We sell distribution-board equipment to electrical wholesalers and have no miniature circuit breaker for single-phase final circuits.
Please design one that switches phase and neutral together in a single module.

1. Rating: 230 V AC, 50 Hz, 10 A, curve B, 6 kA, to IEC 60898-1. It must hold 11.3 A for an hour, trip within an hour at 14.5 A, and trip at once somewhere between 30 and 50 A.
2. Safe isolation: 4 mm between open contacts in each pole. The neutral makes first and breaks last.
3. It must trip even if the handle is held on. A coloured sign must follow the contacts, not the handle.
4. One finger works it, up for on, with no more than 10 N. It must survive 4,000 operations at rated current. When off, it takes a 1 mm sealing wire.
5. Fit: 18 mm wide at most and 90 mm high at most. The front passes a 46 mm high slot in a cover plate whose back is 47 mm in front of the rail. The door closes 80 mm in front of the rail.
6. Mounting: 35 mm rail to EN 60715, with 1 mm flanges. It goes on without tools and comes off with a screwdriver.
7. Wiring: one phase and one neutral wire at the top, the same at the bottom, copper, 1 to 16 mm², solid or stranded. Screws are reached from the front with a 5.5 mm blade or a size 2 cross bit, and are tightened to 2 N·m.
8. Protection IP20, for indoor boards.
9. Leave a way in through the side for a later accessory that trips the breaker.
10. Packed mass no more than 130 g.
11. Volume: 500,000 a year. This is a cheap product, and price decides the sale.
12. We make small switchgear. Our moulds may have one side slide at most. Assemblers load parts from above into a fixture and can turn the case over once.

The designer's answer:

**What 6 kA and 2 N·m ask of 18 mm**

Three loads shape the design. A short circuit drives an arc in both poles, against a mains peak of 230 × 1.414 = 325 V. A terminal screw at 2 N·m pulls about 2 / (0.2 × 0.004) = 2,500 N in an M4 thread. The trips must free a loaded mechanism with very little force.

The width is shared out first. At 17.5 mm overall, two outer walls of 1.25 mm and a 1 mm web between the poles leave two compartments of 7 mm each. Nearly everything that carries current has to live in those.

**A case in three layers**

Two half shells with a loose insulating sheet between them would save one large moulding. But the sheet leaves a gap along its edges between phase and neutral, and it cannot hold parts. I use a middle frame with the web moulded in, and a shell on each side. Ribs on both faces of the web hold each pole's parts, and the frame also forms the front. Nine tubular brass rivets, 2 mm in diameter, clamp the three layers.

The contact mechanism has to cross the web, so a carrier turns in an opening, rounded to a radius of 13.7 mm where the arms pass. Its 2 mm plate parts the two contact arms, and a fin on it laps 2 mm over the web's edge.

**One coil across both compartments**

The magnetic trip needs turns and pole area. The coil has 13.75 turns of 1.1 mm wire and is 9.6 mm across, so it does not fit in 7 mm. Shrunk to 6.8 mm with the same wire and tube wall, it would leave a core of about 1.9 mm in place of 4.7 mm, with a sixth of the pole area. So the solenoid stands on the middle plane, through an opening in the web, and only the phase has trips.

**A handle that must not hold the contacts shut**

A link straight from handle to carrier would be simplest. But the link goes 2.4 mm over centre when on, so a fault could not open the contacts against it. I put a small steel latch between link and carrier. Its tail bears on a trip lever with 0.6 mm of overlap. Turning the lever 7° moves the catch 7.7 × sin 7° = 0.94 mm, so the latch folds, unless its pivots are very dry, and the carrier is free whatever the handle does.

The opening spring then throws the carrier back through 21°. It pushes with about 9.5 N when the breaker is on (2.16 N/mm × 4.4 mm). Each copper arm has its own spring, which gives about 3 N at the contact. The neutral's fixed contact stands 0.5 mm nearer its arm, so that pole makes first and breaks last. A red flag rides on the carrier and shows behind a window only while the contacts are closed.

**Two faults, one catch**

Overload current heats a bimetal strip, 0.8 by 6 mm. Its tip rises and a wire hook lifts the trip lever, after a gap of 0.7 mm. A set screw tilts the strip's foot to adjust that gap, and a soft plug then covers the screw.

In a short circuit the coil pulls a soft steel core up against a 0.6 N spring (0.11 N/mm × 5.4 mm). Its striker turns the same lever and then knocks the carrier open, without waiting for the opening spring.

**Enough plates to stop the arc**

Each gap between steel plates holds back about 20 V. One pole alone would need 325 / 20, or 17 gaps, which is 34 mm at a 2 mm pitch. The space behind the contacts takes a stack of 21 mm. So each pole gets ten plates: nine gaps each, 18 in series, about 360 V. Horns and runners lead the arcs into the stacks.

**Clamping a thick wire in a narrow slot**

A wire beside its screw, under a clamping plate, needs 4.5 + 4 = 8.5 mm of width for solid 16 mm². The compartment has 7 mm. A cage puts wire and screw in one line: the screw bears on a fixed tongue and draws the cage forward, which squeezes the wire against the tongue's other face. The cage is 5.0 mm wide inside and opens to 5.5 mm.

**Rail, seal and accessory**

A fixed hook takes the rail's upper flange. A sprung acetal latch snaps behind the lower one and overlaps it by 1.3 mm. Its spring gives 4.8 N at rest and 9.2 N fully drawn. A 1.4 mm hole runs through both shells and the handle, and lines up when the breaker is off. A curved slot in the cover opens onto a forked head of the trip lever. A second slot, in the base, would only bare the neutral's contact arm, so the base has none. A soft TPE stopper shuts the cover's slot. Its head lies 0.1 mm below the outer face and its lip springs out behind the wall. A nick at one end lets a screwdriver lift it out when the accessory is fitted.

**Pieces for half a million a year**

- Shells and frame are moulded in PA6-GF30 V0 and drawn across the width. Wire mouths and screw tunnels are split at the seams, so only the frame's window needs a slide.
- Carrier, trip lever, flag, bobbin and striker are PBT-GF30 V0, and the handle is PA6 V0.
- Conductors are cropped and formed from strip: copper, except for the brass bimetal bracket and the copper-plated steel arc runner. Latch, yoke, cages and arc plates are stamped steel.
- Terminal screws, cores and latch pin are cold headed. Link, hook, coil and torsion springs are formed from wire.
- Pivot pins (2 × 16 mm), the M2.5 set screw and nut, and the silver-graphite contact tips are bought.

**One turnover at assembly**

Arc stacks, solenoid and the bimetal group are built beforehand. The frame lies in its fixture neutral side up and takes window, rail latch, neutral conductors, arc stack, carrier, flag, handle and pins. The base goes on and the case is turned over. Phase arm, trip lever, latch, link, solenoid, bimetal group and second arc stack follow, then the cover, the rivets and the slot's stopper. The rail spring goes in from the rear. After calibration the plug is pushed in.

**Check against the brief**

1. Rating: to be tested. I estimate that the core lifts at about 31 A and frees the latch by 45 A. That 31 A is only 3% above the lower limit and has no adjuster, so its spread must be worked out. The strip's heating is known only to about 15%, so each breaker is calibrated. Breaking 6 kA needs a test.
2. Contact gap: 4.8 mm phase and 4.3 mm neutral as drawn. Pivot play eats into the neutral's margin, so it is to be measured; below 4 mm, the carrier must swing further. The neutral's lead is 0.5 mm.
3. Tripping with the handle held: **missed**. With latch and lever floated apart, the tail keeps only about 0.2 mm of its width on the catch, and very dry pivots could stop the latch folding. The link's eye must move further sideways from the latch pin, until dry pivots cannot hold the latch. That loads the catch more, so its strength over that 0.2 mm and the trip currents must be worked out again, and the trip then tested. The sign is met.
4. Handle force: about 6 N estimated, to be tested, as are the 4,000 operations. Up for on: met (44° below level to 36° above). Sealing wire: met (1 mm in a 1.4 mm hole). A handle forced hard against its on stop loads a 1 mm front wall, which relies on the shells 0.05 mm behind it; its strength is to be worked out.
5. Fit: met. Width 17.5 mm (limit 18), height 81 mm (90), front 45 mm high (46), shoulder 45.5 mm from the rail (47), handle 72.5 mm from it at mid-stroke (80).
6. Rail: met at 35 mm, where the latch draws 2.2 mm and needs 1.85 mm to clear the flange. EN 60715 allows 35.3 mm, which leaves 0.05 mm, so the moulding tolerances must be worked out.
7. Wiring: solid 1 to 16 mm² is met (up to 4.5 mm in a 5.0 mm cage that closes to 0.1 mm). **Stranded 16 mm² is missed**: at 5.1 to 5.3 mm across it does not enter the 5.0 mm cage, so 10 mm² is the stranded limit. Cage and mouth must be wider than 5.3 mm. The 18 mm limit gives each pole only 0.25 mm more, so walls must thin and their strength be worked out. Both tools reach the screws from the front, through 6.1 mm tunnels (the cross bit on a 6 mm shank). **The 2 N·m is missed**: under a wire along its middle, the cage's flat rear wall (6.4 × 0.9 mm beside its apron, 5 mm span, 280 MPa yield at most) begins to fold at about 8 × 280 × 6.4 × 0.9² / (4 × 5) = 580 N, against 2,500 N. It must be ribbed, thicker or of stronger steel, then tested.
8. IP20: the mouths narrow to 5.5 mm; to be tested with the standard finger.
9. Accessory: met. A live contact arm lies 3.9 mm behind the inner face of each side wall, so the base is closed and a stopper shuts the cover's slot until the accessory takes its place. Whether the stopper stays in while the breaker clears 6 kA is to be tested.
10. Mass: about 114 g packed, estimated, to be weighed.
11. Price: not costed; moulds, pieces and assembly must be priced before release.
12. One slide and one turnover: met. Loading from above is missed for four small pieces: window, rail latch and rail spring go in from the rear, and the plug from the top end. The groups built beforehand also take parts from several sides. Can your line load these from the side?

Other points stay open. The poles stand 8 mm apart, so common 9 mm comb busbars do not fit. Several rivets sit close to the edges of their bosses, whose strength under riveting must be worked out. The arc plates' tabs are pressed into their vulcanised fibre cheeks, not staked; if they loosen in the 6 kA test, they must be staked. The mouldings' inside corners are still sharp and must be rounded before moulds are cut.

**A latch that can stick, a cage too narrow and too weak**

The changes in points 3 and 7 are not yet in the model that follows. Both hold up its release, 3 because someone could be hurt.

design.py (build123d, millimetres) builds the pieces and their assembly, and ends with product, the parts list, where each made piece names the folder of its shop programs. Its other words: bodies: what moves as one, the first standing still; joins: how the copies of a body hold; joints: a tree, each at 0 in the pose drawn; stops: copies that meet at the end of a range; loops: pins that close a linkage; couples: gears, screws, belts and cables; followers: pushed along until they touch; springs: their two ends; cables: drawn only; order: each copy with the way it comes from, and how far; show: about six seconds of the product at work; stands: false if it is held, hung or bolted down; mounted: what a wall, door or bench holds; yearly: how many are made in a year; spec: the ratings, loads, sizes and flows of such a product. Part 1 of 2:

FILE: design.py
"""Miniature circuit breaker, 1P+N, B10, 230 V, one module wide, switched off."""
from functools import cache
from math import acos, asin, degrees, radians, sin, tan

from build123d import *

# Pieces are drawn as seen from the cover: X to the front, Y up, Z toward the cover.
PHASE, NEUTRAL = SIDES = (1, -1)
DRAFT, PLAY, RUN, WALL = 0.6, 0.1, 0.06, 1.2  # RUN: radial play of a pivot

# Case
HEIGHT, HALF, NOSE = 81, 8.75, 45
MID = HEIGHT / 2
NOSE_LOW, NOSE_HIGH = MID - NOSE / 2, MID + NOSE / 2
SLOPE_X, SLOPE, CHAMFER = 23.5, 6.3, 10
SHOULDER_X, NECK_X, FRONT_X, CROWN_X = 49.8, 51, 66.75, 68
SEAM, FASCIA, FASCIA_X = 4, 1, 63
WEB, FLOOR = 0.5, 7.5  # faces of each pole's compartment
SEAT_X, HOOK_Y, RAIL, FLANGE = 5.5, 58.1, 35, 1  # rail EN 60715 TH 35
FOOT_Y, LUG_X, LUG_Y = 21.3, 2.6, 22.6  # a lug on each foot keeps the case from riding up off its hook
BAND_X, BAND_DEPTH, CLIP_X, CLIP_DEPTH, NICK_X = (16, 41), 0.2, (43, 47.3), 2.25, (40.4, 41.6)
KEY_POCKET, KEY_DEPTH = [(5.4, 50.7), (8.4, 51.5), (7.4, 55.4), (5.4, 54.8)], 2.8
HORN_RIVET, HEAD_RIVET, YOKE_RIVET, DRUM_RIVET = (29.3, 45.2), (44, 14.1), (51.3, 31.9), (63.2, 21.5)
RIVETS = [(10, 6), (10.3, 75), (11.2, 54), HORN_RIVET, HEAD_RIVET, (46.7, 67.8), YOKE_RIVET, DRUM_RIVET, (63.2, 59.5)]
BOSS_TIES = {0: (180, 225, 270), 1: (135,), 5: (0,), 7: (0, -45, -90), 8: (0, 45, 90)}  # toward the walls
RIVET_D, RIVET_WALL, RIVET_HEAD, RIVET_SEAT, COUNTERBORE = 2, 0.2, 3.1, 6.95, 3.9
SHELL_HOLE, FRAME_HOLE = 2.1, 2.2  # the shells centre the rivets, and the frame lets them pass
BOSS_R, FRAME_BOSS_R, SLEEVE_R, SLEEVE_Z = 2.8, 2.3, 1.9, 5.8  # sleeves keep the live horns and screw heads from their rivets
SLOT_R, SLOT_W, SLOT_FROM, SLOT_ARC = 12, 2.7, 80, 31
STOPPER_W, STOPPER_SEAT = 4.3, 0.6  # width and depth of the recess round the slot, for its stopper's head
WINDOW_Y, WINDOW, PANE_X, VENT_X = 47.7, (3.6, 5), 65.75, (11.7, 14.2)
PORT_X, PORT_W, PLUG_SUNK = (3.3, 6.5), 3.6, 0.4  # the adjuster's opening in the chamfer

# Rail latch
LATCH_HALF, RAIL_STROKE, RAIL_PART_X, RAIL_SPRING_X = 5.75, 2.2, 4, 3.5
GUIDE_Y, PEG_Y = (6.2, 20), 8.5  # its guides, and the seat of its spring
PRY_Y, PRY_X = (3.2, 5.2), 11  # its screwdriver slot, and the edge of the frame that the blade levers on

# Handle
HUB, CHEEK_R, DRUM_R, DRUM_HALF, KNOB_HALF = Vector(62.4, 31.7), 8.75, 8, 3.85, 8.25
HANDLE_OFF, THROW, TIE_R, LOCK_R, LOCK_D = -44, 80, 11, 6.5, 1.4
RELIEF_R, RELIEF = 7.2, (-10, -75, -140)  # over these angles the drum is cut back, to pass a rivet's boss
CRANK_R, CRANK_LEAD = 5.3, 77  # switched on, the link stands 2.4 mm over centre

# Mechanism, about the main pin with the contacts closed
PIVOT, SWING, TRIP, FOLD = Vector(53, 47.3), 21, 7, 50
RESET, OVERSWING, TAKE_UP = 8, 9, 5.5  # switched off, the latch stands clear of its catch; the handle's first degrees take this up
PIN_D, PIN_L, PIN_BOSS_Z = 2, 16, 5.85
ARBOR_R, ARBOR_H = 2, 0.9  # the trip spring's coil sits on this hub of the trip lever, under a wide boss of the cover
PIN_BOSS, SPRING_BOSS = (PIN_D, PIN_BOSS_Z, 82), (BOSS_R, PIN_BOSS_Z + ARBOR_H, 100)  # radius, face and angle of the countersink
LATCH_PIN, LINK_EYE, STUD, PADDLE, PEG = Vector(9.1, 5), Vector(8.1, 1.1), Vector(-8.5, 2.5), Vector(-10.9, -3.6), Vector(-8.3, 2.8)
CATCH_R, CATCH_ANGLE, BITE, PADDLE_R = 7.7, -15, 0.6, 1.3
RAMP_R, CATCH_W = 5.3, 2.4  # the catch and its ramp are wider than the latch, which floats and tilts on its pin
LEVER_Z, LEVER_T, ARM_Z, ARM_T, LINK_Z, LINK_END, LINK_D = 4.5, 1.2, 3, 1.2, 6.8, 1.4, 1.2
LATCH_T, LATCH_PIN_D, LATCH_PIN_L, STUD_D, FLAG_R = 1, 1.6, 12, 2.4, 12.4
ARM_TAIL, TAIL_W, TOE, TOE_R = 5.3, 2.2, (-12.5, -0.6), 1.8  # 1.2 mm of overtravel is left once the pivots' play is taken up
POST_R, HANDLE_POSTS, TRIP_POSTS = 0.9, ((10.2, 140), (5.2, 170)), ((5.2, 110), (5.2, 250))  # radius and angle of each spring leg's post
WEB_R, FIN_LAP, FIN_Z = 13.7, 2, 0.85  # the carrier turns in a round opening of the web, and its fin laps over the edge
OPENING_SEAT, STOP_X = Vector(6.1, 3.4), 1  # with the contacts open

# Springs: wire, outside diameter, active coils, free and fitted length
RAIL_SPRING = (0.45, 3.4, 8, 12.4, 10)
OPENING_SPRING = (0.45, 3.2, 9, 13.5, NOSE_HIGH - WALL - PIVOT.Y - OPENING_SEAT.Y)
CONTACT_SPRING = (0.4, 2.7, 8, 9, 6.9)
CORE_SPRING = (0.2, 2.4, 12, 13.4, 8)  # 0.6 N: the core lifts at 31 A and frees the latch by 45 A
# Torsion springs: wire, coil radius, pitch, whole turns, posts, preload in degrees
HANDLE_SPRING = (0.4, 2.6, 0.45, 6, HANDLE_POSTS, 60)
TRIP_SPRING = (0.25, 2.35, 0.27, 2, TRIP_POSTS, 75)

# Terminals
TONGUE_X, MOUTH = {PHASE: 26.3, NEUTRAL: 30.1}, (8.1, 5.2)
FUNNEL_Y, GUSSET = (0.6, 2.2), 0.55  # the mouth narrows to the cage's opening and stops a finger
TERMINAL_Y, POLE_Z = (8, HEIGHT - 8), (WEB + FLOOR) / 2
CAGE_H, CAGE_T, CAGE_R, CAGE_OPEN, CAGE_STROKE, APRON = 8, 0.9, 0.45, 5.5, 5.4, 5.1
TENON, FORK, LOCK, LOCK_X = 3, 5, 3.2, (-2.2, -0.6)  # widths of the cage's tenon and between its legs and their toes; the toes' place
SCREW_D, SCREW_PITCH, SCREW_L, THREAD_L, HEAD_D, HEAD_H = 4, 0.7, 8.8, 8, 6.8, 2.6
SCREW_SLOT, SCREW_CROSS, TUNNEL_D = (1, 1.3), (4.4, 1, 2), 6.1  # for a 5.5 x 1 blade or a size 2 cross bit on a 6 mm shank
END_WALL, LINING_X = TERMINAL_Y[0] - CAGE_H / 2 - PLAY, 39.5  # live metal lies 3 mm or more under the outer faces
POCKET_Y = TERMINAL_Y[0] + CAGE_H / 2 + PLAY + WALL / 2

# Solenoid
COIL_X, COIL_Y, COIL_R, COIL_WIRE, COIL_PITCH, COIL_TURNS, LEAD_R = 42.1, 20.9, 4.25, 1.1, 1.18, 13.75, 2.1  # the pitch leaves room for the enamel
YOKE_Y, YOKE_H, YOKE_T, YOKE_BACK, YOKE_REACH, YOKE_W = 19.2, 19.3, 0.8, 6.3, 4.8, 14.6
WAIST_Y, WAIST_L, WAIST_W = YOKE_RIVET[1] - YOKE_Y, 7.4, 8  # the yoke's waist keeps 3.7 mm of creepage to its rivet
BOBBIN_D, BOBBIN_L, BORE_D, PLUG_D, SPIGOT_D, CAP_D = 7.1, 17.7, 4.85, 5.15, 3.6, 6.8
CORE_D, CORE_L, CORE_TAIL, CORE_GAP, CORE_TRIP, SPRING_BORE = 4.7, 10.2, 1.2, 3.9, 1.85, 2.6  # its tail stands through the yoke
CONE_H, CONE_R = 2.2, (2.15, 1.6)  # conical pole faces keep up the pull over the long stroke
STRIKER_D, STRIKER_Y, STRIKER_L, STRIKER_HEAD, STRIKER_HOLE = 1.7, 7.6, 15.05, 0.8, 2
PLUG_Y, SPRING_Y, BOBBIN_FOOT = BOBBIN_L - 2.5, STRIKER_Y + STRIKER_HEAD + CORE_SPRING[4], CORE_TAIL + 1

# Conductors: centre lines as (x, y) or (x, y, inside radius)
STRIP_T, STRIP_W, TONGUE_W, RUNNER_T = 1.2, 6.8, 4.8, 1
TONGUE_END = 3.1
TONGUE_L = END_WALL + CAGE_H + 2 * PLAY - TONGUE_END
HEAD_X = {side: TONGUE_X[side] + STRIP_T + SCREW_L + HEAD_H + PLAY for side in SIDES}
RISER_X, CONTACT_X, TIP = {PHASE: 36.7, NEUTRAL: 35.2}, 32, (3, 0.7, 3.5)
NEUTRAL_LEAD, HORN_TURN, HORN_TAIL = 0.5, 145, 2.9  # the neutral makes first and breaks last
HORN_R = {PHASE: BOSS_R + PLAY, NEUTRAL: BOSS_R + PLAY + NEUTRAL_LEAD}
CONTACT_Y = {side: HORN_RIVET[1] + HORN_R[side] + STRIP_T / 2 for side in SIDES}


def horn(side):
    setback = (HORN_R[side] + STRIP_T / 2) * tan(radians(HORN_TURN / 2))
    knee = Vector(HORN_RIVET[0] - setback, CONTACT_Y[side])
    end = knee + Vector(-setback - HORN_TAIL, 0).rotate(Axis.Z, HORN_TURN)
    return [(RISER_X[side], knee.Y), (knee.X, knee.Y, HORN_R[side]), (end.X, end.Y)]


BIMETAL_X, BIMETAL_Y, BIMETAL_T, BIMETAL_W, FOOT_X = (3.2, 43.5), 62.6, 0.8, 6, 9.2
BIMETAL_TRIP, BIMETAL_BEND = 2.5, 4.3  # degrees: it frees the latch before play and load, and after them with 0.4 mm to spare
BRACKET_Y, JAW_X, JAW_Y, JAW_GRIP = HEIGHT - POCKET_Y - (WALL + STRIP_T) / 2, (17, 24.8), 64.6, 0.04  # two jaws of the frame grip the bracket
NECK, NECK_W, NECK_SET = (9.5, 16.5), 3, 1.2  # its neck springs against the calibration screw, bent so many degrees further than it sits
CHUTE_X, CHUTE_Y, PLATES, PLATE_PITCH, PLATE_H, PLATE_T, CHEEK_T, TAB, TAB_PITCH = 20.6, 31.15, 10, 2, 14.5, 0.8, 0.8, 2.4, 7
CHUTE_L, CHUTE_LOW, CHUTE_HIGH = PLATES * PLATE_PITCH + 1, CHUTE_Y - PLATE_H / 2, CHUTE_Y + PLATE_H / 2
REAR_X, FOOT_TOP = CHUTE_X - CHUTE_L / 2 - PLAY - STRIP_T / 2, BIMETAL_Y + BIMETAL_T + STRIP_T  # the runners stand 3 mm clear of the rail
PHASE_X, NEUTRAL_X = (TONGUE_X[side] + STRIP_T / 2 for side in SIDES)
COIL_TONGUE = [(PHASE_X, TONGUE_END), (PHASE_X, 17)]
PHASE_CONTACT = [(RISER_X[PHASE], 38.8), *horn(PHASE)]
NEUTRAL_CONTACT = [(NEUTRAL_X, TONGUE_END), (NEUTRAL_X, 15), (RISER_X[NEUTRAL], 19.5), *horn(NEUTRAL)]
BRACKET = [(PHASE_X, HEIGHT - TONGUE_END), (PHASE_X, BRACKET_Y), (14.5, BRACKET_Y), (10.3, FOOT_TOP - STRIP_T / 2), (BIMETAL_X[0], FOOT_TOP - STRIP_T / 2)]
NEUTRAL_RUNNER = [(NEUTRAL_X, HEIGHT - TONGUE_END), (NEUTRAL_X, 58.5), (REAR_X, 41.5), (REAR_X, CHUTE_LOW)]
ARC_RUNNER = [(BIMETAL_X[0], BIMETAL_Y - RUNNER_T / 2), (FOOT_X, BIMETAL_Y - RUNNER_T / 2), (33.8, 60.7, 0.6), (REAR_X, 41.5), (REAR_X, CHUTE_LOW)]
YOKE = [(-YOKE_REACH, YOKE_T / 2), (YOKE_BACK - YOKE_T / 2, YOKE_T / 2, 0.5), (YOKE_BACK - YOKE_T / 2, YOKE_H - YOKE_T / 2, 0.5), (-CAP_D / 2, YOKE_H - YOKE_T / 2)]
CAGE_SIDE, CAGE_REAR, CAGE_FLAP = (STRIP_W - CAGE_T) / 2, -CAGE_OPEN - CAGE_T / 2, STRIP_T + 0.3 + CAGE_T / 2
CAGE_LAP, CAGE_BEND = CAGE_FLAP + CAGE_T + CAGE_R + 0.05, CAGE_R + CAGE_T / 2
CAGE = [(CAGE_FLAP, STRIP_W / 2), (CAGE_FLAP, -CAGE_SIDE, CAGE_R), (CAGE_REAR, -CAGE_SIDE, CAGE_R), (CAGE_REAR, CAGE_SIDE, CAGE_R),
        (CAGE_LAP, CAGE_SIDE, CAGE_R), (CAGE_LAP, -CAGE_SIDE, CAGE_R), (LOCK_X[0], -CAGE_SIDE)]
APRON_ROOT = CAGE_H / 2 - CAGE_T - CAGE_R - 0.3  # the foot of its reliefs
CAGE_APRON = [(CAGE_REAR, APRON_ROOT), (CAGE_REAR, (CAGE_H - CAGE_T) / 2, CAGE_R), (-CAGE_OPEN - APRON, (CAGE_H - CAGE_T) / 2)]
ADJUST_X, ADJUST_L, NUT_Y, NUT_AF, NUT_H = 5.6, 4, 66.2, 5, 2  # nut ISO 4032 M2.5
TRAP_TOP = NUT_Y + NUT_H + PLAY + WALL

# Headed pieces: sections as (radius, height)
SCREW = [(0, 0), (1.5, 0), (SCREW_D / 2, 0.5), (SCREW_D / 2, SCREW_L), (HEAD_D / 2, SCREW_L), (HEAD_D / 2, SCREW_L + HEAD_H - 0.1),
         (HEAD_D / 2 - 0.1, SCREW_L + HEAD_H), (1.4, SCREW_L + HEAD_H), (0.8, SCREW_L + HEAD_H - SCREW_CROSS[2]), (0, SCREW_L + HEAD_H - SCREW_CROSS[2])]
POLE_Y = CORE_L + CORE_GAP
FIXED_CORE = [(SPRING_BORE / 2, POLE_Y), (CONE_R[1] + 0.05, POLE_Y), (CONE_R[0] + 0.05, POLE_Y - CONE_H + PLAY), (BORE_D / 2, POLE_Y - CONE_H + PLAY),
              (BORE_D / 2, PLUG_Y), (PLUG_D / 2, PLUG_Y + 0.3), (PLUG_D / 2, BOBBIN_L),
              (CAP_D / 2, BOBBIN_L), (CAP_D / 2, YOKE_H - YOKE_T), (SPIGOT_D / 2, YOKE_H - YOKE_T), (SPIGOT_D / 2, YOKE_H), (0, YOKE_H), (0, SPRING_Y), (SPRING_BORE / 2, SPRING_Y)]
MOVING_CORE = [(0, -CORE_TAIL), (CORE_D / 2 - 0.3, -CORE_TAIL), (CORE_D / 2, 0.3 - CORE_TAIL), (CORE_D / 2, CORE_L - CONE_H), (CONE_R[0], CORE_L - CONE_H),
               (CONE_R[1], CORE_L), (SPRING_BORE / 2, CORE_L), (SPRING_BORE / 2, STRIKER_Y), (0.6, STRIKER_Y), (0.5, STRIKER_Y - 0.6), (0, STRIKER_Y - 0.6)]
LATCH_PIN_SECTION = [(0, -LATCH_PIN_L), (0.55, -LATCH_PIN_L), (LATCH_PIN_D / 2, 0.4 - LATCH_PIN_L), (LATCH_PIN_D / 2, 0), (1.2, 0), (1.2, 1.6), (0, 1.6)]

# Wires: centre lines
LEAD_X = TONGUE_X[PHASE] + STRIP_T + COIL_WIRE / 2 - COIL_X
LOWER_LEAD = [(COIL_R, LEAD_X, -7.2), (COIL_R, LEAD_X, -3.5), (COIL_R, LEAD_X + 3.5, 0), (COIL_R, 0, 0)]
UPPER_LEAD = [(x, -COIL_R, COIL_PITCH * COIL_TURNS + z) for x, z in ((0, 0), (POLE_Z, 0), (POLE_Z, 6.5))]
HOOK_D, HOOK_Z, HOOK_X, HOOK_GAP = 1, 6.5, 42.2, 0.7
HOOK_LOW = PIVOT.Y + PEG.Y - POST_R - HOOK_GAP - HOOK_D / 2
HOOK = [(HOOK_X - 4, BIMETAL_Y - HOOK_D / 2, 0), (HOOK_X, BIMETAL_Y - HOOK_D / 2, 0), (HOOK_X, HOOK_LOW, 0), (HOOK_X + 3.6, HOOK_LOW, 0)]


def polar(radius, angle):
    return Vector(radius, 0).rotate(Axis.Z, angle)


ANVIL = PADDLE.rotate(Axis.Z, -TRIP).Y + PADDLE_R  # through the paddle, the striker knocks the carrier 10 degrees open
CRANK = HUB + polar(CRANK_R, HANDLE_OFF + CRANK_LEAD)
OPEN_EYE = LATCH_PIN + (LINK_EYE - LATCH_PIN).rotate(Axis.Z, RESET)
LINK_WAY = PIVOT + OPEN_EYE.rotate(Axis.Z, -SWING) - CRANK
LINK = [(0, 0, LINK_END), (0, 0, LINK_Z), (LINK_WAY.length, 0, LINK_Z), (LINK_WAY.length, 0, LINK_END)]


def level(z):
    return Plane.XY.offset(z)


def shape(*points, mode=Mode.ADD):
    Polygon(*points, align=None, mode=mode)


def area(x0, x1, y0, y1, mode=Mode.ADD):
    shape((x0, y0), (x1, y0), (x1, y1), (x0, y1), mode=mode)


def discs(radius, *centres, mode=Mode.ADD):
    with Locations(*centres):
        Circle(radius, mode=mode)


def accessory_slot(width):
    SlotArc(Edge.make_circle(SLOT_R, Plane(PIVOT), SLOT_FROM, SLOT_FROM + SLOT_ARC), width)


def at_both_ends(x0, x1, y0, y1, mode=Mode.ADD):
    area(x0, x1, y0, y1, mode)
    area(x0, x1, HEIGHT - y1, HEIGHT - y0, mode)


def drafted(amount, mode=Mode.ADD):
    """Extrudes the pending sketch with mould draft: a boss narrows, a pocket widens."""
    solids = extrude(amount=abs(amount), dir=(0, 0, amount), mode=Mode.PRIVATE).solids()
    plane = Plane(solids.vertices().sort_by(Axis.Z)[0 if amount > 0 else -1].center(), z_dir=(0, 0, amount))
    angle = -DRAFT if mode == Mode.SUBTRACT else DRAFT
    add([s.draft([f for f in s.faces() if abs(f.normal_at().Z) < 0.5], plane, angle) for s in solids], mode=mode)


def turned(section):
    with BuildPart() as piece:
        with BuildSketch(Plane.XZ):
            shape(*section)
        revolve()
    return piece.part


def bend_radii(path, t):
    return [point[2] if len(point) > 2 else t for point in path[1:-1]]


def profile(path, t, gap=0):
    """The edge view of a strip bent along a centre line, or of the slit that takes it."""
    with BuildSketch() as edge:
        with BuildLine():
            corners = [point[:2] for point in path]
            FilletPolyline(corners, radius=[r + t / 2 for r in bend_radii(path, t)]) if len(path) > 2 else Line(corners)
        trace(line_width=t + 2 * gap)
    return edge.sketch


def ribs(*lines):
    with BuildSketch() as plan:
        for line in lines:
            with BuildLine():
                Polyline(line)
            trace(line_width=WALL)
    return plan.sketch


@cache
def outline():
    """The side of the case, without the foot that guides the rail latch."""
    rise = lambda x: (SLOPE_X - x) * tan(radians(SLOPE))
    corner = HEIGHT - rise(CHAMFER)
    with BuildSketch() as side:
        with BuildLine():
            Polyline((FRONT_X, NOSE_HIGH), (NECK_X, NOSE_HIGH), (SHOULDER_X, HEIGHT), (SLOPE_X, HEIGHT), (CHAMFER, corner), (0, corner - CHAMFER),
                     (0, HOOK_Y - 1.9), (2.5, HOOK_Y - 1.9), (SEAT_X - WALL, HOOK_Y), (SEAT_X, HOOK_Y), (SEAT_X, rise(SEAT_X)),
                     (SLOPE_X, 0), (SHOULDER_X, 0), (NECK_X, NOSE_LOW), (FRONT_X, NOSE_LOW))
            ThreePointArc((FRONT_X, NOSE_LOW), (CROWN_X, MID), (FRONT_X, NOSE_HIGH))
        make_face()
        fillet([v for v in side.vertices() if v.X > SLOPE_X + 1 and abs(v.X - NECK_X) > PLAY], 2)
        fillet(side.vertices().group_by(Axis.X)[0].sort_by(Axis.Y)[0], 1)
    return side.sketch


@cache
def fascia(gap=0):
    """The front, which belongs to the frame and laps over both shells."""
    with BuildSketch() as inner:
        add(outline())
        offset(amount=-FASCIA - gap, kind=Kind.INTERSECTION)
    with BuildSketch() as front:
        area(FASCIA_X - gap, CROWN_X + 5, 0, HEIGHT)
        add(inner.sketch, mode=Mode.SUBTRACT)
        discs(CHEEK_R + PLAY - gap, HUB, mode=Mode.SUBTRACT)
    return front.sketch

@cache
def room(boss_r, side):
    # What lies within the walls and between the rivet bosses
    with BuildSketch() as inside:
        add(outline())
        offset(amount=-WALL, kind=Kind.INTERSECTION)
        area(0, SEAT_X + WALL, MID, HOOK_Y + WALL, Mode.SUBTRACT)
        at_both_ends(TONGUE_X[side] - CAGE_OPEN - APRON - WALL - 2 * PLAY, LINING_X, 0, END_WALL, Mode.SUBTRACT)
        at_both_ends(LINING_X, NECK_X, 0, CLIP_DEPTH + 1, Mode.SUBTRACT)
        at_both_ends(TONGUE_X[side] + STRIP_T + 1.4, LINING_X - WALL, WALL, END_WALL - WALL)
        at_both_ends(HEAD_X[side], NECK_X, TERMINAL_Y[0] + TUNNEL_D / 2 - 0.45, POCKET_Y + WALL / 2 + PLAY, Mode.SUBTRACT)
        discs(boss_r, *RIVETS, mode=Mode.SUBTRACT)
        discs(BOSS_R, DRUM_RIVET, mode=Mode.SUBTRACT)
        for rivet, angles in BOSS_TIES.items():
            for angle in angles:
                with Locations(Location(RIVETS[rivet], angle)):
                    area(0, 5, -boss_r, boss_r, Mode.SUBTRACT)
    return inside.sketch


@cache
def shell_room(side):
    with BuildSketch() as inside:
        add(room(BOSS_R, side))
        discs(BOSS_R + PLAY, HEAD_RIVET, mode=Mode.SUBTRACT)
        shape((SEAT_X, 49.7), (9.7, 50.6), RIVETS[2], (8.9, 56.7), (SEAT_X, 56.7), mode=Mode.SUBTRACT)
    return inside.sketch

@cache
def ports(side):
    """Wire mouths, screwdriver tunnels, the gas vent and the adjuster's opening, split by the seam of one pole."""
    with BuildPart() as cut:
        with BuildSketch(Plane.XZ.offset(-END_WALL - PLAY), Plane.XZ.offset(-HEIGHT - 1 + PLAY)) as mouth:
            with Locations((TONGUE_X[side] - MOUTH[0] / 2, side * POLE_Z)):
                Rectangle(*MOUTH)
            fillet(mouth.vertices().group_by(Axis.X)[0], 1.5)
        extrude(amount=END_WALL + 1)
        rear, throat = TONGUE_X[side] - MOUTH[0], TONGUE_X[side] - CAGE_OPEN
        with BuildSketch():
            for end in (lambda y: y, lambda y: HEIGHT - y):
                shape((rear, end(FUNNEL_Y[0])), (throat, end(FUNNEL_Y[1])), (throat, end(END_WALL + 1)), (rear - 1, end(END_WALL + 1)))
        extrude(amount=HALF, both=True, mode=Mode.SUBTRACT)
        seats = Plane.XZ.offset(-END_WALL - PLAY), Plane.XZ.offset(TONGUE_END - PLAY - HEIGHT)
        with BuildSketch(*seats):  # two gussets carry the tongue's end against the screwdriver's push
            for k in SIDES:
                edge = side * POLE_Z + k * MOUTH[1] / 2
                shape((TONGUE_X[side], edge), (TONGUE_X[side] - GUSSET, edge), (TONGUE_X[side], edge - k * GUSSET))
        extrude(amount=END_WALL - TONGUE_END + 2 * PLAY, mode=Mode.SUBTRACT)
        with BuildSketch(*seats):
            with Locations((TONGUE_X[side] + STRIP_T / 2, side * POLE_Z)):
                Rectangle(STRIP_T + PLAY, TONGUE_W + 2 * PLAY)
        extrude(amount=END_WALL - TONGUE_END + 2 * PLAY)
        with BuildSketch(level(side * WALL)):
            area(*VENT_X, 0, 3)
        extrude(amount=side * (FLOOR - WALL - 0.3))
        with BuildSketch(Plane.YZ.offset(HEAD_X[side] - PLAY)):
            discs(TUNNEL_D / 2, *[(y, side * POLE_Z) for y in TERMINAL_Y])
        extrude(amount=NECK_X - HEAD_X[side] + 1)
        if side == PHASE:
            with BuildSketch(level(POLE_Z)):
                area(*PORT_X, TRAP_TOP + 0.5, HEIGHT)
            extrude(amount=PORT_W / 2, both=True)
    return cut.part


@cache
def shell_recesses():
    """What is sunk into the outer faces of both shells."""
    with BuildPart() as cut:
        with BuildSketch(level(HALF - BAND_DEPTH)):
            area(*BAND_X, -1, HEIGHT + 1)
        extrude(amount=1)
        with BuildSketch(level(HALF)):
            discs(COUNTERBORE / 2, *RIVETS)
        drafted(RIVET_SEAT - HALF)
        with BuildSketch(level(HALF - KEY_DEPTH)):
            shape(*KEY_POCKET)
        extrude(amount=KEY_DEPTH + 1)
        with BuildSketch(level(LATCH_HALF + 0.15)):
            area(LUG_X - 0.3, SEAT_X + 0.06, FOOT_Y - 0.06, LUG_Y + 0.3)
        extrude(amount=HALF)
    return cut.part


def shell(side):
    pin_bosses = [(HUB, *PIN_BOSS), (PIVOT, *(SPRING_BOSS if side == PHASE else PIN_BOSS))]
    with BuildPart() as tray:
        with BuildSketch(level(HALF)) as face:
            add(outline())
            shape((0, SLOPE_X * tan(radians(SLOPE))), (SLOPE_X, 0), (SLOPE_X, FOOT_Y), (1.6, FOOT_Y), (0, FOOT_Y - 1.6))
            fillet(face.vertices().group_by(Axis.X)[0].sort_by(Axis.Y)[0], 1.5)
            add(fascia(0.05), mode=Mode.SUBTRACT)
            discs(CHEEK_R, HUB)
            area(*CLIP_X, -1, CLIP_DEPTH, Mode.SUBTRACT)
            area(*CLIP_X, HEIGHT - CLIP_DEPTH, HEIGHT + 1, Mode.SUBTRACT)
        drafted(SEAM - HALF)
        with BuildSketch(level(FLOOR)):
            add(shell_room(side))
            area(FASCIA_X, CROWN_X + 1, HUB.Y, RIVETS[-1][1] - BOSS_R)
            area(CROWN_X - 2, CROWN_X + 4, NOSE_LOW, MID - 0.7, Mode.SUBTRACT)
            discs(CHEEK_R - WALL, HUB)
        drafted(SEAM - FLOOR - 1, Mode.SUBTRACT)
        with BuildSketch(level(LATCH_HALF + 0.15)):
            area(-1, SEAT_X + 0.05, 0, FOOT_Y + 1)
        extrude(amount=-3, mode=Mode.SUBTRACT)
        with BuildSketch(level(FLOOR)):  # groove for the rail latch
            area(WALL, SEAT_X + 0.05, GUIDE_Y[0] - RAIL_STROKE, GUIDE_Y[1])
        drafted(-2, Mode.SUBTRACT)
        with BuildSketch(level(SEAM)):  # the lug under the rail's edge
            shape((LUG_X, GUIDE_Y[1] + PLAY), (SEAT_X + 0.5, GUIDE_Y[1] + PLAY), (SEAT_X + 0.5, LUG_Y), (LUG_X + LUG_Y - FOOT_Y, LUG_Y), (LUG_X, FOOT_Y - PLAY))
        extrude(amount=LATCH_HALF + 0.3 - SEAM)
        with BuildSketch(level(FLOOR)):  # ribs back up the terminal pockets against the screws' torque
            at_both_ends(TONGUE_X[side] + STRIP_T + 0.4, TONGUE_X[side] + 9, POCKET_Y + WALL / 2, POCKET_Y + WALL / 2 + 1.4)
        drafted(-2)
        for at, radius, z, _ in pin_bosses:
            with BuildSketch(level(FLOOR)):
                discs(radius, at)
            drafted(z - FLOOR)
        with BuildSketch(level(FLOOR)):  # keeper of the window
            area(PANE_X - PLAY - 1, PANE_X - PLAY, WINDOW_Y - 3, WINDOW_Y + 3)
        drafted(-1)
        with BuildSketch(level(SLEEVE_Z + PLAY)):  # one sleeve locates the shell and the other has room
            discs(SLEEVE_R + 0.03, HORN_RIVET)
            discs(SLEEVE_R + 0.03 + PLAY, HEAD_RIVET)
        drafted(-2, Mode.SUBTRACT)
        with BuildSketch(level(SLEEVE_Z)):  # beside the yoke a short boss stands on a tall one of the frame
            discs(BOSS_R + PLAY, YOKE_RIVET)
        extrude(amount=-2, mode=Mode.SUBTRACT)
        for at, _, z, angle in pin_bosses:  # countersunk, to find the pins' ends
            with Locations(Pos(at.X, at.Y, z) * Rot(180, 0, 0)):
                CounterSinkHole(PIN_D / 2 + 0.03, PIN_D / 2 + 0.35, PIN_L / 2 + 0.05 - z, angle)
        with BuildSketch(level(HALF)):
            discs(SHELL_HOLE / 2, *RIVETS)
            discs(LOCK_D / 2, HUB + (LOCK_R, 0))
            if side == PHASE:  # the base stays closed over its live arm
                accessory_slot(SLOT_W)
        extrude(amount=SEAM - HALF, mode=Mode.SUBTRACT)
        if side == PHASE:
            with BuildSketch(level(HALF)):  # seat of the slot's stopper, with a nick for a blade
                accessory_slot(STOPPER_W)
                discs(1, PIVOT + polar(SLOT_R, SLOT_FROM - 10))
            extrude(amount=-STOPPER_SEAT, mode=Mode.SUBTRACT)
        add(shell_recesses(), mode=Mode.SUBTRACT)
        if side == NEUTRAL:
            mirror(about=Plane.XY, mode=Mode.REPLACE)
        add(ports(side), mode=Mode.SUBTRACT)
    return tray.part


def make_cover():
    return shell(PHASE)


def make_base():
    return shell(NEUTRAL)


def pole_ribs(side):
    # The walls of one pole's terminal pockets, arc chamber and exhaust
    tongue, back = TONGUE_X[side], TONGUE_X[side] + CAGE_REAR - CAGE_T / 2 - PLAY - WALL / 2
    apron, post = tongue - CAGE_OPEN - APRON - PLAY - WALL / 2, RISER_X[side] - STRIP_T - PLAY
    prop, ledge, lid = tongue - PLAY - WALL / 2, CHUTE_LOW - PLAY - WALL / 2, CHUTE_HIGH + PLAY + WALL / 2
    front, yoke = CHUTE_X + CHUTE_L / 2 + PLAY + WALL / 2, COIL_X + YOKE_BACK + PLAY + WALL / 2
    shelf, sill = CONTACT_Y[side] - STRIP_T - PLAY, YOKE_Y - BOBBIN_FOOT - PLAY - WALL / 2
    with BuildSketch() as plan:
        for end in (lambda y: y, lambda y: HEIGHT - y):
            add(ribs([(apron, end(END_WALL - 0.3)), (apron, end(END_WALL + 2)), (back, end(END_WALL + 3.6)), (back, end(POCKET_Y)), (HEAD_X[side] + 0.5, end(POCKET_Y))]))
        at_both_ends(LINING_X - PLAY, SHOULDER_X - 0.5, CLIP_DEPTH + 0.7, TERMINAL_Y[0] - HEAD_D / 2 - PLAY)  # laps over the seam, under the clip notch
        at_both_ends(HEAD_X[side], SHOULDER_X - 0.5, CLIP_DEPTH + 0.7, TERMINAL_Y[0] - TUNNEL_D / 2 - 0.05)
        add(ribs([(back, POCKET_Y), (11, POCKET_Y + 5)], [(SEAT_X + 0.5, ledge), (REAR_X + 2, ledge)],
                 [(SEAT_X + 0.5, CHUTE_Y), (REAR_X - STRIP_T / 2 - PLAY, CHUTE_Y)],
                 [(prop, POCKET_Y), (prop, ledge + 0.3 - front + prop), (front, ledge + 0.3), (front, lid)],
                 [(front - 2, lid), (post, lid), (post, shelf), (HORN_RIVET[0], shelf)],
                 [(yoke, sill), (yoke, YOKE_Y + YOKE_H + PLAY + WALL / 2), (yoke - 3, YOKE_Y + YOKE_H + PLAY + WALL / 2)],
                 [(RISER_X[NEUTRAL] + STRIP_T + PLAY, sill), (NECK_X - 0.5, sill)]))
        if side == PHASE:
            area(*JAW_X, JAW_Y, HEIGHT - POCKET_Y + WALL / 2)
            area(0.6, FOOT_X + 0.2, FOOT_TOP + 0.3, TRAP_TOP)
            area(ADJUST_X - NUT_AF / 2 - 0.05, ADJUST_X + NUT_AF / 2 + 0.05, NUT_Y - PLAY, NUT_Y + NUT_H, Mode.SUBTRACT)
            area(ADJUST_X - 1.35, ADJUST_X + 1.35, FOOT_TOP, NUT_Y + 4, Mode.SUBTRACT)
        else:
            add(ribs([(RISER_X[side] + STRIP_T + PLAY, sill - WALL / 2), (RISER_X[side] + STRIP_T + PLAY, shelf - 1)],
                     [(JAW_X[0] + 1, JAW_Y - 3), (JAW_X[0] + 1, TRAP_TOP + 1)]))  # the second stiffens the web behind the jaws
            discs(POST_R, HUB + polar(*HANDLE_POSTS[0]))
        for path in (COIL_TONGUE, PHASE_CONTACT, BRACKET) if side == PHASE else (NEUTRAL_CONTACT, NEUTRAL_RUNNER):
            add(profile(path, STRIP_T, PLAY), mode=Mode.SUBTRACT)
        discs(RIVET_D / 2 + 0.5, *RIVETS, mode=Mode.SUBTRACT)
    return plan.sketch


@cache
def within(side):
    # Where the frame's ribs may stand up into a shell
    with BuildSketch() as inside:
        add(shell_room(side).faces().sort_by(SortBy.AREA)[-1])
        offset(amount=-0.08, kind=Kind.INTERSECTION)
    return inside.sketch


def make_frame():
    rib, low, high = COIL_X + YOKE_BACK + PLAY, YOKE_RIVET[1] - WAIST_L / 2, YOKE_RIVET[1] + WAIST_L / 2
    with BuildSketch() as lap:
        area(-5, CROWN_X + 4, -5, HEIGHT + 5)
        add(fascia(), mode=Mode.SUBTRACT)
    with BuildPart() as frame:
        for side in SIDES:
            with BuildSketch():
                add(outline())
                discs(CHEEK_R + PLAY, HUB, mode=Mode.SUBTRACT)
                discs(BOSS_R, DRUM_RIVET)
                shape((SEAT_X, PRY_Y[1] + 0.2), (SEAT_X - 1, 0), (PRY_X + 1.9, 0), mode=Mode.SUBTRACT)  # the screwdriver's way to the rail latch
            drafted(side * HALF)
            with BuildSketch(level(side * WEB)):
                add(room(FRAME_BOSS_R, side))
            drafted(side * HALF, Mode.SUBTRACT)
            with BuildSketch(level(side * WEB)):
                add(pole_ribs(side))
            drafted(side * (FLOOR - WEB - 0.05))
            with BuildSketch(level(side * SEAM)):
                add(lap.sketch)
                add(within(side), mode=Mode.SUBTRACT)
                area(rib - 1, YOKE_RIVET[0], low, high)
            drafted(side * HALF, Mode.SUBTRACT)
            with BuildSketch(level(side * SEAM)):
                discs(SLEEVE_R, HORN_RIVET, HEAD_RIVET)
            drafted(side * (SLEEVE_Z - SEAM))
            with BuildSketch():  # the tall boss, joined to the rib behind the yoke
                discs(BOSS_R, YOKE_RIVET)
                area(rib, rib + WALL, low - 0.3, high + 0.3)
            drafted(side * SLEEVE_Z)
            for edge, out in ((CLIP_DEPTH, -1), (HEIGHT - CLIP_DEPTH, 1)):  # clip pockets, each with a ledge
                with BuildSketch(level(side * 2.2)):
                    area(*CLIP_X, *sorted((edge, edge + 3 * out)))
                extrude(amount=side * 2, mode=Mode.SUBTRACT)
                with BuildSketch(level(side * WALL / 2)):
                    area(*CLIP_X, *sorted((edge, edge + 3 * out)))
                    area(CLIP_X[0], CLIP_X[1] - 0.8, *sorted((edge, edge + 1.1 * out)), Mode.SUBTRACT)
                extrude(amount=side * 2, mode=Mode.SUBTRACT)
            add(ports(side), mode=Mode.SUBTRACT)
        with BuildSketch(level(WEB)):  # the lands of the jaws
            for x in (JAW_X[0] + 0.2, JAW_X[1] - 1.7):
                area(x, x + 1.5, BRACKET_Y - STRIP_T, BRACKET_Y + STRIP_T)
            add(profile(BRACKET, STRIP_T, -JAW_GRIP), mode=Mode.SUBTRACT)
        extrude(amount=FLOOR - WEB - 1)
        with BuildSketch(level(-SEAM)):  # nick in the top
            area(*NICK_X, HEIGHT - 0.6, HEIGHT + 1)
        extrude(amount=2.8, mode=Mode.SUBTRACT)
        with BuildSketch():  # the web is open for solenoid and mechanism
            x0, x1, y0, y1 = COIL_X - YOKE_REACH - 0.15, COIL_X + YOKE_BACK + 0.05, YOKE_Y - BOBBIN_FOOT - 0.05, YOKE_Y + YOKE_H + 0.05
            discs(WEB_R, PIVOT)
            area(0, CROWN_X, 0, PIVOT.Y, Mode.SUBTRACT)
            shape((x0, y0), (x1, y0), (x1, y1), (x1 - 2.5, y1), (x1 - 2.5, y1 + 1.5), (PIVOT.X + 1, y1 + 1.5), HUB, (CROWN_X, HUB.Y), (CROWN_X, NOSE_HIGH),
                  (PIVOT.X + STOP_X + 1, NOSE_HIGH), PIVOT, (PIVOT.X - WEB_R, PIVOT.Y), (PIVOT.X - WEB_R, y1 + 1.5), (x0, y1 + 1.5))
            add(room(FRAME_BOSS_R, PHASE), mode=Mode.INTERSECT)
        extrude(amount=WEB, both=True, mode=Mode.SUBTRACT)
        for side in SIDES:
            with BuildSketch():  # seat of the window
                area(FASCIA_X, PANE_X + 1.05, WINDOW_Y - 2.9, WINDOW_Y + 2.9)
            drafted(side * HALF, Mode.SUBTRACT)
        with BuildSketch():  # carrier stop and rail spring peg
            area(PIVOT.X + STOP_X, PIVOT.X + STOP_X + 2.1, NOSE_HIGH - 4.6, NOSE_HIGH - 0.5)
            area(RAIL_SPRING_X - 1.6, SEAT_X + 0.5, PEG_Y - 1.6, PEG_Y)
        extrude(amount=1.6, both=True)
        with BuildSketch(Plane.XZ.offset(WALL - NOSE_HIGH)):  # spigots of the opening spring and the rail spring
            discs(1, (PIVOT.X + OPENING_SEAT.X, 0))
        extrude(amount=1.5)
        with BuildSketch(Plane.XZ.offset(-PEG_Y)):
            discs(1.1, (RAIL_SPRING_X, 0))
        extrude(amount=-1.2)
        with BuildSketch():
            discs(FRAME_HOLE / 2, *RIVETS)
        extrude(amount=HALF, both=True, mode=Mode.SUBTRACT)
        add(window_opening(), mode=Mode.SUBTRACT)
    return frame.part


def window_opening():
    with BuildPart() as opening:
        with BuildSketch(Plane.YZ.offset(PANE_X + 0.9)):
            with Locations((WINDOW_Y, 0)):
                RectangleRounded(*WINDOW, 0.5)
        extrude(amount=3)
    return opening.part


def make_window():
    with BuildPart() as window:
        with BuildSketch():
            RectangleRounded(WINDOW[0] + 2, 2 * FLOOR - 0.3, 0.5)
        extrude(amount=1)
        with BuildSketch(level(1)):
            RectangleRounded(WINDOW[0] - 0.15, WINDOW[1] - 0.15, 0.5)
        extrude(amount=1.1)
    return window.part


def make_calibration_plug():
    # Pushed into the adjuster's opening at the works, down onto the nut's trap; two barbs spring out under the wall
    x0, x1, face = PORT_X[0] - PLAY, PORT_X[1] + PLAY, outline().vertices().group_by(Axis.X)[0].sort_by(Axis.Y)[-1].Y - PLUG_SUNK
    with BuildPart() as plug:
        with BuildSketch() as side:
            shape((x0, TRAP_TOP), (x1, TRAP_TOP), (x1, face + x1 - 0.4), (x1 - 0.4, face + x1 - 0.4), (x0, face + x0))
            chamfer(side.vertices().group_by(Axis.Y)[0], 0.4)
        extrude(amount=PORT_W / 2 + PLAY, both=True)
        under = face + PLUG_SUNK - WALL / sin(radians(45)) - PLAY
        with BuildSketch(Plane((x0 + 0.9, under + x0 + 0.9), x_dir=(0, 0, 1), z_dir=(1, 1, 0))):
            Trapezoid(PORT_W + 1, 1, 60, align=(Align.CENTER, Align.MIN))
        extrude(amount=2.5)
    return plug.part


def make_slot_stopper():
    # Soft: its nose finds the slot, its lip springs out under the wall and its head lies in the recess
    seat = HALF - STOPPER_SEAT
    with BuildPart() as stopper:
        for width, z0, z1 in ((SLOT_W - 0.4, FLOOR - 0.6, FLOOR - 0.3), (SLOT_W + 0.6, FLOOR - 0.3, FLOOR),
                              (SLOT_W - PLAY, FLOOR, seat), (STOPPER_W - 2 * PLAY, seat, HALF - PLAY)):
            with BuildSketch(level(z0)):
                accessory_slot(width)
            extrude(amount=z1 - z0)
    return stopper.part

def make_rail_latch():
    """Drawn from the rail's side: X across the breaker, Y up, Z to the front."""
    seat, edge, z0 = SEAT_X - PLAY - RAIL_PART_X, HOOK_Y - RAIL, 0.3 - RAIL_PART_X
    with BuildSketch() as plan:
        area(-LATCH_HALF, LATCH_HALF, 0, GUIDE_Y[1])
        area(0.2 - SEAM, SEAM - 0.2, 0, edge + 2.5)
    with BuildPart() as latch:
        with BuildSketch():
            add(plan.sketch)
        drafted(z0)
        with BuildSketch():
            add(plan.sketch)
        extrude(amount=seat)
        with BuildSketch(Plane.ZY):  # tail, ramp, the nose that goes behind the rail's flange and the wedge that presses on its edge
            grip = SEAT_X - FLANGE - PLAY - RAIL_PART_X
            shape((z0, 1.2), (-1.4, 1.1), (-0.3, 0.1), (seat, 0.1), (seat, edge - 0.35), (grip, edge + 0.65), (grip, edge + 1.6), (0, edge + 1.85), (z0, edge - 1.9))
        extrude(amount=LATCH_HALF + 1, both=True, mode=Mode.INTERSECT)
        with BuildSketch():  # guides
            area(-FLOOR + 0.2, FLOOR - 0.2, *GUIDE_Y)
        extrude(amount=WALL + 0.15 - RAIL_PART_X)
        add(rail_latch_pockets(), mode=Mode.SUBTRACT)
        top = PEG_Y + RAIL_SPRING[4]
        for depth in (seat, z0):
            with BuildSketch():  # the spring goes in last, through this window
                area(-1.85, 1.85, PEG_Y - 1.8, top)
            drafted(depth, Mode.SUBTRACT)
        with Locations((0, top - 0.5, RAIL_SPRING_X - RAIL_PART_X)):  # its spigot
            Box(1.6, 1.4, 1.6)
    return latch.part


def rail_latch_pockets():
    seat, floor, top = SEAT_X - PLAY - RAIL_PART_X, 1.65 - RAIL_PART_X, PEG_Y + RAIL_SPRING[4]
    with BuildPart() as pockets:
        with BuildSketch(level(floor)):
            for side in SIDES:
                area(*sorted((side * 3, side * 4.6)), PEG_Y - 1.8, top)
        extrude(amount=seat - floor, taper=-DRAFT)
        with BuildSketch(level(floor + 1)):
            area(-2.6, 2.6, top + WALL, top + 3.1)
        extrude(amount=seat - floor - 1)
        with BuildSketch(level(-RAIL_PART_X)):  # for the screwdriver
            area(-3, 3, *PRY_Y)
        extrude(amount=seat + RAIL_PART_X, taper=-DRAFT)
    return pockets.part


def make_rivet():
    inner, outer, head = RIVET_D / 2 - RIVET_WALL, RIVET_D / 2, RIVET_HEAD / 2
    with BuildPart() as rivet:
        with BuildSketch(Plane.XZ) as wall:
            shape((inner, 0), (outer, 0), (outer, RIVET_SEAT), (head, RIVET_SEAT), (head, RIVET_SEAT + 0.4), (inner, RIVET_SEAT + 0.4))
            fillet(wall.vertices().group_by(Axis.Y)[-1], 0.28)
            mirror(about=Plane.XZ)
        revolve()
    return rivet.part


def handle_drum():
    with BuildSketch() as drum:
        Circle(DRUM_R)
        shape((0, 0), *[polar(2 * DRUM_R, angle) for angle in RELIEF], mode=Mode.SUBTRACT)
        Circle(RELIEF_R)
    return drum.sketch

def make_handle():
    """Drawn with its lever along X."""
    crank, lock, post = polar(CRANK_R, CRANK_LEAD), polar(LOCK_R, -HANDLE_OFF), polar(*HANDLE_POSTS[1]).rotate(Axis.Z, -HANDLE_OFF)
    with BuildSketch() as stop:
        add(outline())
        discs(CHEEK_R + PLAY, HUB, mode=Mode.SUBTRACT)
    with BuildSketch() as knob:
        discs(8.5, (10.3, -5.7))
        discs(8.5, (10.3, 5.7), mode=Mode.INTERSECT)
        fillet(knob.vertices().sort_by(Axis.X)[-1], 1.8)
        for angle in (HANDLE_OFF, HANDLE_OFF + THROW):  # its flanks stop on the ends of the front
            add(stop.sketch.moved(Rot(0, 0, -angle) * Pos(-HUB)), mode=Mode.SUBTRACT)
    with BuildPart() as handle:
        with BuildSketch():
            add(knob.sketch)
            discs(CHEEK_R + 0.25, (0, 0), mode=Mode.SUBTRACT)
        drafted(KNOB_HALF)
        with BuildSketch():
            add(handle_drum())
            area(0, 9.4, -1.8, 1.8)
        drafted(DRUM_HALF)
        with BuildSketch(level(0.9)):  # cored
            add(handle_drum())
            offset(amount=-1.3, kind=Kind.INTERSECTION)
            discs(2.1, (0, 0), mode=Mode.SUBTRACT)
            discs(1.7, crank, lock, mode=Mode.SUBTRACT)
            shape(crank, lock, lock * 1.2, crank * 1.5, mode=Mode.SUBTRACT)
            with Locations(Rot(0, 0, HANDLE_POSTS[1][1] - HANDLE_OFF)):
                area(0, DRUM_R, -1.1, 1.1, Mode.SUBTRACT)
        drafted(3, Mode.SUBTRACT)
        with BuildSketch(level(DRUM_HALF)):
            Circle(2)
        drafted(PIN_BOSS_Z - 0.15 - DRUM_HALF)
        with BuildSketch(level(KNOB_HALF)):
            with Locations((10.6, 0)):
                Ellipse(3.1, 1.6)
        extrude(amount=-0.8, mode=Mode.SUBTRACT)
        mirror(about=Plane.XY)
        with BuildSketch(level(DRUM_HALF)):  # crank boss
            discs(1.6, crank)
        drafted(1.7)
        with BuildSketch(level(-DRUM_HALF)):  # spring post
            discs(POST_R, post)
        drafted(-1.8)
        with BuildSketch():
            discs(PIN_D / 2 + RUN, (0, 0))
            discs(LINK_D / 2 + RUN, crank)
            discs(LOCK_D / 2, lock)
            discs(1, (TIE_R, 0))
        extrude(amount=HALF, both=True, mode=Mode.SUBTRACT)
    return handle.part


def carrier_fin():
    # It shuts the gap between plate and web wherever the arms stand
    with BuildSketch() as fin:
        shape((-11.2, ANVIL), (-WEB_R - 3, ANVIL), polar(20, 155), polar(WEB_R + 3, 130), polar(11.2, 130))
        Circle(WEB_R + FIN_LAP, mode=Mode.INTERSECT)
    return fin.sketch


def make_carrier():
    # Its plate and studs insulate the two arms from each other
    spring_y, spring_x = STUD.Y + ARM_TAIL, STUD.X + TAIL_W / 2 + CONTACT_SPRING[4]
    arm_in, top = ARM_Z - ARM_T / 2 - PLAY, LEVER_Z - PLAY
    post, ledge = polar(*TRIP_POSTS[1]), STUD + (-TAIL_W / 2 - POST_R, 4.2)
    folded = LATCH_PIN + (Vector(CATCH_R - 0.8, 0.3).rotate(Axis.Z, CATCH_ANGLE) - LATCH_PIN).rotate(Axis.Z, -FOLD - 4)
    with BuildPart() as carrier:
        with BuildSketch():
            shape((-13, ANVIL), (-8.5, ANVIL), (-2.7, -6.3), (-0.9, -6.3), (2.6, -2.6), (11, -1.9), (11.2, -0.4), (10.2, 4), (8.6, 6.5), (1.5, 3.9), (0.7, 4.5), (0.7, 10.2), (-7, 11), (-13, 7.5))
            with Locations(Rot(0, 0, SWING)):
                area(STOP_X - 4, STOP_X, 7, 13)
            Circle(WEB_R - 0.3, mode=Mode.INTERSECT)
        extrude(amount=1)
        with BuildSketch():
            discs(2.2, (0, 0))
            discs(1.7, LATCH_PIN)
            with Locations(Location(folded / 2, Vector(1, 0).get_angle(folded))):
                SlotCenterToCenter(folded.length, 1.4)
            area(spring_x - 1.5, spring_x + 1.3, spring_y - 2.4, spring_y + 2.4)
        drafted(top)
        with BuildSketch(level(ARM_Z - CONTACT_SPRING[1] / 2 - PLAY)):
            area(spring_x - 2, spring_x, spring_y - 1.45, spring_y + 1.45)
        extrude(amount=3, mode=Mode.SUBTRACT)
        with BuildSketch():
            discs(2.2, STUD)
        extrude(amount=arm_in)
        with BuildSketch(level(1)):
            discs(STUD_D / 2, STUD)
            discs(POST_R, ledge)
        extrude(amount=ARM_Z + ARM_T / 2 - 1)
        with BuildSketch():
            with Locations(Rot(0, 0, SWING)):
                area(OPENING_SEAT.X - 1.8, OPENING_SEAT.X + 1.8, OPENING_SEAT.Y - WALL, OPENING_SEAT.Y)
        extrude(amount=1.8)
        mirror(about=Plane.XY)
        with BuildSketch(level(-FIN_Z)):
            add(carrier_fin())
        extrude(amount=-1)
        with BuildSketch(Plane(OPENING_SEAT.rotate(Axis.Z, SWING), z_dir=polar(1, 90 + SWING))):
            Circle(1)
        extrude(amount=1.2)
        with BuildSketch(level(1)):  # stop of the folded latch
            discs(0.85, folded)
        drafted(LEVER_Z)
        with BuildSketch(level(1)):  # the trip lever's rest
            discs(POST_R + RUN, post)
        drafted(FLOOR - 1.2)
        with BuildSketch():
            discs(PIN_D / 2 + RUN, (0, 0))
            discs(LATCH_PIN_D / 2 + 0.03, LATCH_PIN)
        extrude(amount=top, both=True, mode=Mode.SUBTRACT)
    return carrier.part


def make_trip_lever():
    # Its forked head lies behind the curved slot, for accessories
    rest = TRIP_POSTS[1][1] - degrees(asin(POST_R / TRIP_POSTS[1][0])) - 0.3
    with BuildSketch() as finger:
        with Locations(Rot(0, 0, CATCH_ANGLE)):
            shape((0, -2.3), (CATCH_R + 1, -2.6), (CATCH_R + 1, BITE / 2), (CATCH_R - 0.6, BITE / 2), (RAMP_R, -0.5), (0, -0.5))
        Circle(CATCH_R - 0.04, mode=Mode.INTERSECT)
    with BuildPart() as lever:
        with BuildSketch():
            add(finger.sketch)
            shape((0, 0), polar(9.5, 86), polar(13.9, 89), polar(14.1, 105), polar(13.9, 120), polar(9.8, 121), STUD + (-1.2, 2.1), PADDLE + (-1.7, 0.5), PADDLE + (0, -1.8), polar(6.5, rest))
            discs(2.3, (0, 0))
            discs(1.8, PADDLE)
            discs(2.4, STUD)
            with Locations(Rot(0, 0, 103)):
                with Locations((13.5, 0)):
                    RectangleRounded(5, 3.6, 1, mode=Mode.SUBTRACT)
        extrude(amount=LEVER_T)
        with BuildSketch():  # a lip carries catch and ramp on toward the carrier
            add(finger.sketch)
            with Locations(Rot(0, 0, CATCH_ANGLE)):
                area(RAMP_R, CATCH_R, -1.4, BITE, Mode.INTERSECT)
        extrude(amount=LEVER_T - CATCH_W)
        with BuildSketch():
            discs(PADDLE_R, PADDLE)
        drafted(-LEVER_Z - 1.2)
        with BuildSketch():
            discs(2, STUD)
        extrude(amount=ARM_Z + ARM_T / 2 + 0.15 - LEVER_Z)
        with BuildSketch(level(LEVER_T)):
            discs(POST_R, PEG, polar(*TRIP_POSTS[0]))
        extrude(amount=FLOOR - 0.2 - LEVER_Z - LEVER_T)
        with BuildSketch(level(LEVER_T)):
            Circle(ARBOR_R)
        drafted(ARBOR_H)
        with BuildSketch():
            Circle(PIN_D / 2 + RUN)
        extrude(amount=LEVER_T + ARBOR_H, mode=Mode.SUBTRACT)
    return lever.part


def make_latch():
    with BuildPart() as latch:
        with BuildSketch():
            with Locations(Rot(0, 0, CATCH_ANGLE)):
                shape((CATCH_R, -BITE / 2), (CATCH_R + 1, -0.25), (CATCH_R + 1.7, 1), (CATCH_R + 1.7, 7.2), (CATCH_R - 1.9, 7.2), (CATCH_R - 1.9, 3.2), (CATCH_R, 1.4))
            discs(2.05, LATCH_PIN)
            discs(1.85, LINK_EYE)
            discs(LATCH_PIN_D / 2 + RUN, LATCH_PIN, mode=Mode.SUBTRACT)
            discs(LINK_D / 2 + RUN, LINK_EYE, mode=Mode.SUBTRACT)
        extrude(amount=LATCH_T)
    return latch.part


def make_latch_pin():
    return turned(LATCH_PIN_SECTION)


def make_flag():
    # Its rim stands behind the window while the contacts are closed, and ends the latch's free swing
    with BuildSketch() as rim:
        Circle(FLAG_R)
        Circle(FLAG_R - 1.1, mode=Mode.SUBTRACT)
        shape((0, 0), polar(14, -9), polar(14, 13), mode=Mode.INTERSECT)
    with BuildPart() as flag:
        with BuildSketch():
            shape((0, -2.4), polar(13, -9), polar(13, 13), LATCH_PIN + (1.5, 0.5), LATCH_PIN + (0, 1.8), (0.5, 9.5), (-2.5, 9.5), STUD + (-1.3, 1.8), STUD + (-0.6, -2.1))
            Circle(FLAG_R, mode=Mode.INTERSECT)
            discs(2.4, (0, 0), STUD)
            discs(2, LATCH_PIN)
            discs(PIN_D / 2 + RUN, (0, 0), mode=Mode.SUBTRACT)
            discs(LATCH_PIN_D / 2 + RUN, LATCH_PIN, mode=Mode.SUBTRACT)
        extrude(amount=-LEVER_T)
        with BuildSketch():
            add(rim.sketch)
        drafted(2 * LEVER_Z + LATCH_T)
        with BuildSketch():
            discs(2, STUD)
        extrude(amount=LEVER_Z - ARM_Z - ARM_T / 2 - 0.15)
    return flag.part


def make_contact_arm():
    with BuildPart() as arm:
        with BuildSketch():
            shape((TOE[0], TOE[1] + TOE_R), (TOE[0], TOE[1] - 0.8), (0, -1.8), (0, 2.4))
            discs(TOE_R, TOE)
            Circle(2.5)
            with Locations((0, 4)):
                RectangleRounded(TAIL_W, 5.6, 0.5)
            with Locations((1.3, ARM_TAIL)):
                RectangleRounded(2.6, 1.2, 0.4)
            Circle(STUD_D / 2 + RUN, mode=Mode.SUBTRACT)
        extrude(amount=ARM_T)
    return arm.part


def conductor(path, t=STRIP_T, tongue=True):
    # A strip as wide as its compartment, narrowed where it passes through a cage
    with BuildPart() as strip:
        with BuildSketch():
            add(profile(path, t))
        extrude(amount=STRIP_W / 2, both=True)
        if tongue:
            with Locations([(*path[0], side * STRIP_W / 2) for side in SIDES]):
                Box(2 * t, 2 * TONGUE_L, STRIP_W - TONGUE_W, mode=Mode.SUBTRACT)
    return strip.part


def make_coil_tongue():
    return conductor(COIL_TONGUE)


def make_phase_contact():
    return conductor(PHASE_CONTACT, tongue=False)


def make_neutral_contact():
    return conductor(NEUTRAL_CONTACT)


def make_bimetal_bracket():
    with BuildPart() as bracket:
        add(conductor(BRACKET))
        with Locations([(sum(NECK) / 2, BRACKET_Y, side * STRIP_W / 2) for side in SIDES]):
            Box(NECK[1] - NECK[0], 10, STRIP_W - NECK_W, mode=Mode.SUBTRACT)
    return bracket.part


def make_neutral_runner():
    return conductor(NEUTRAL_RUNNER)
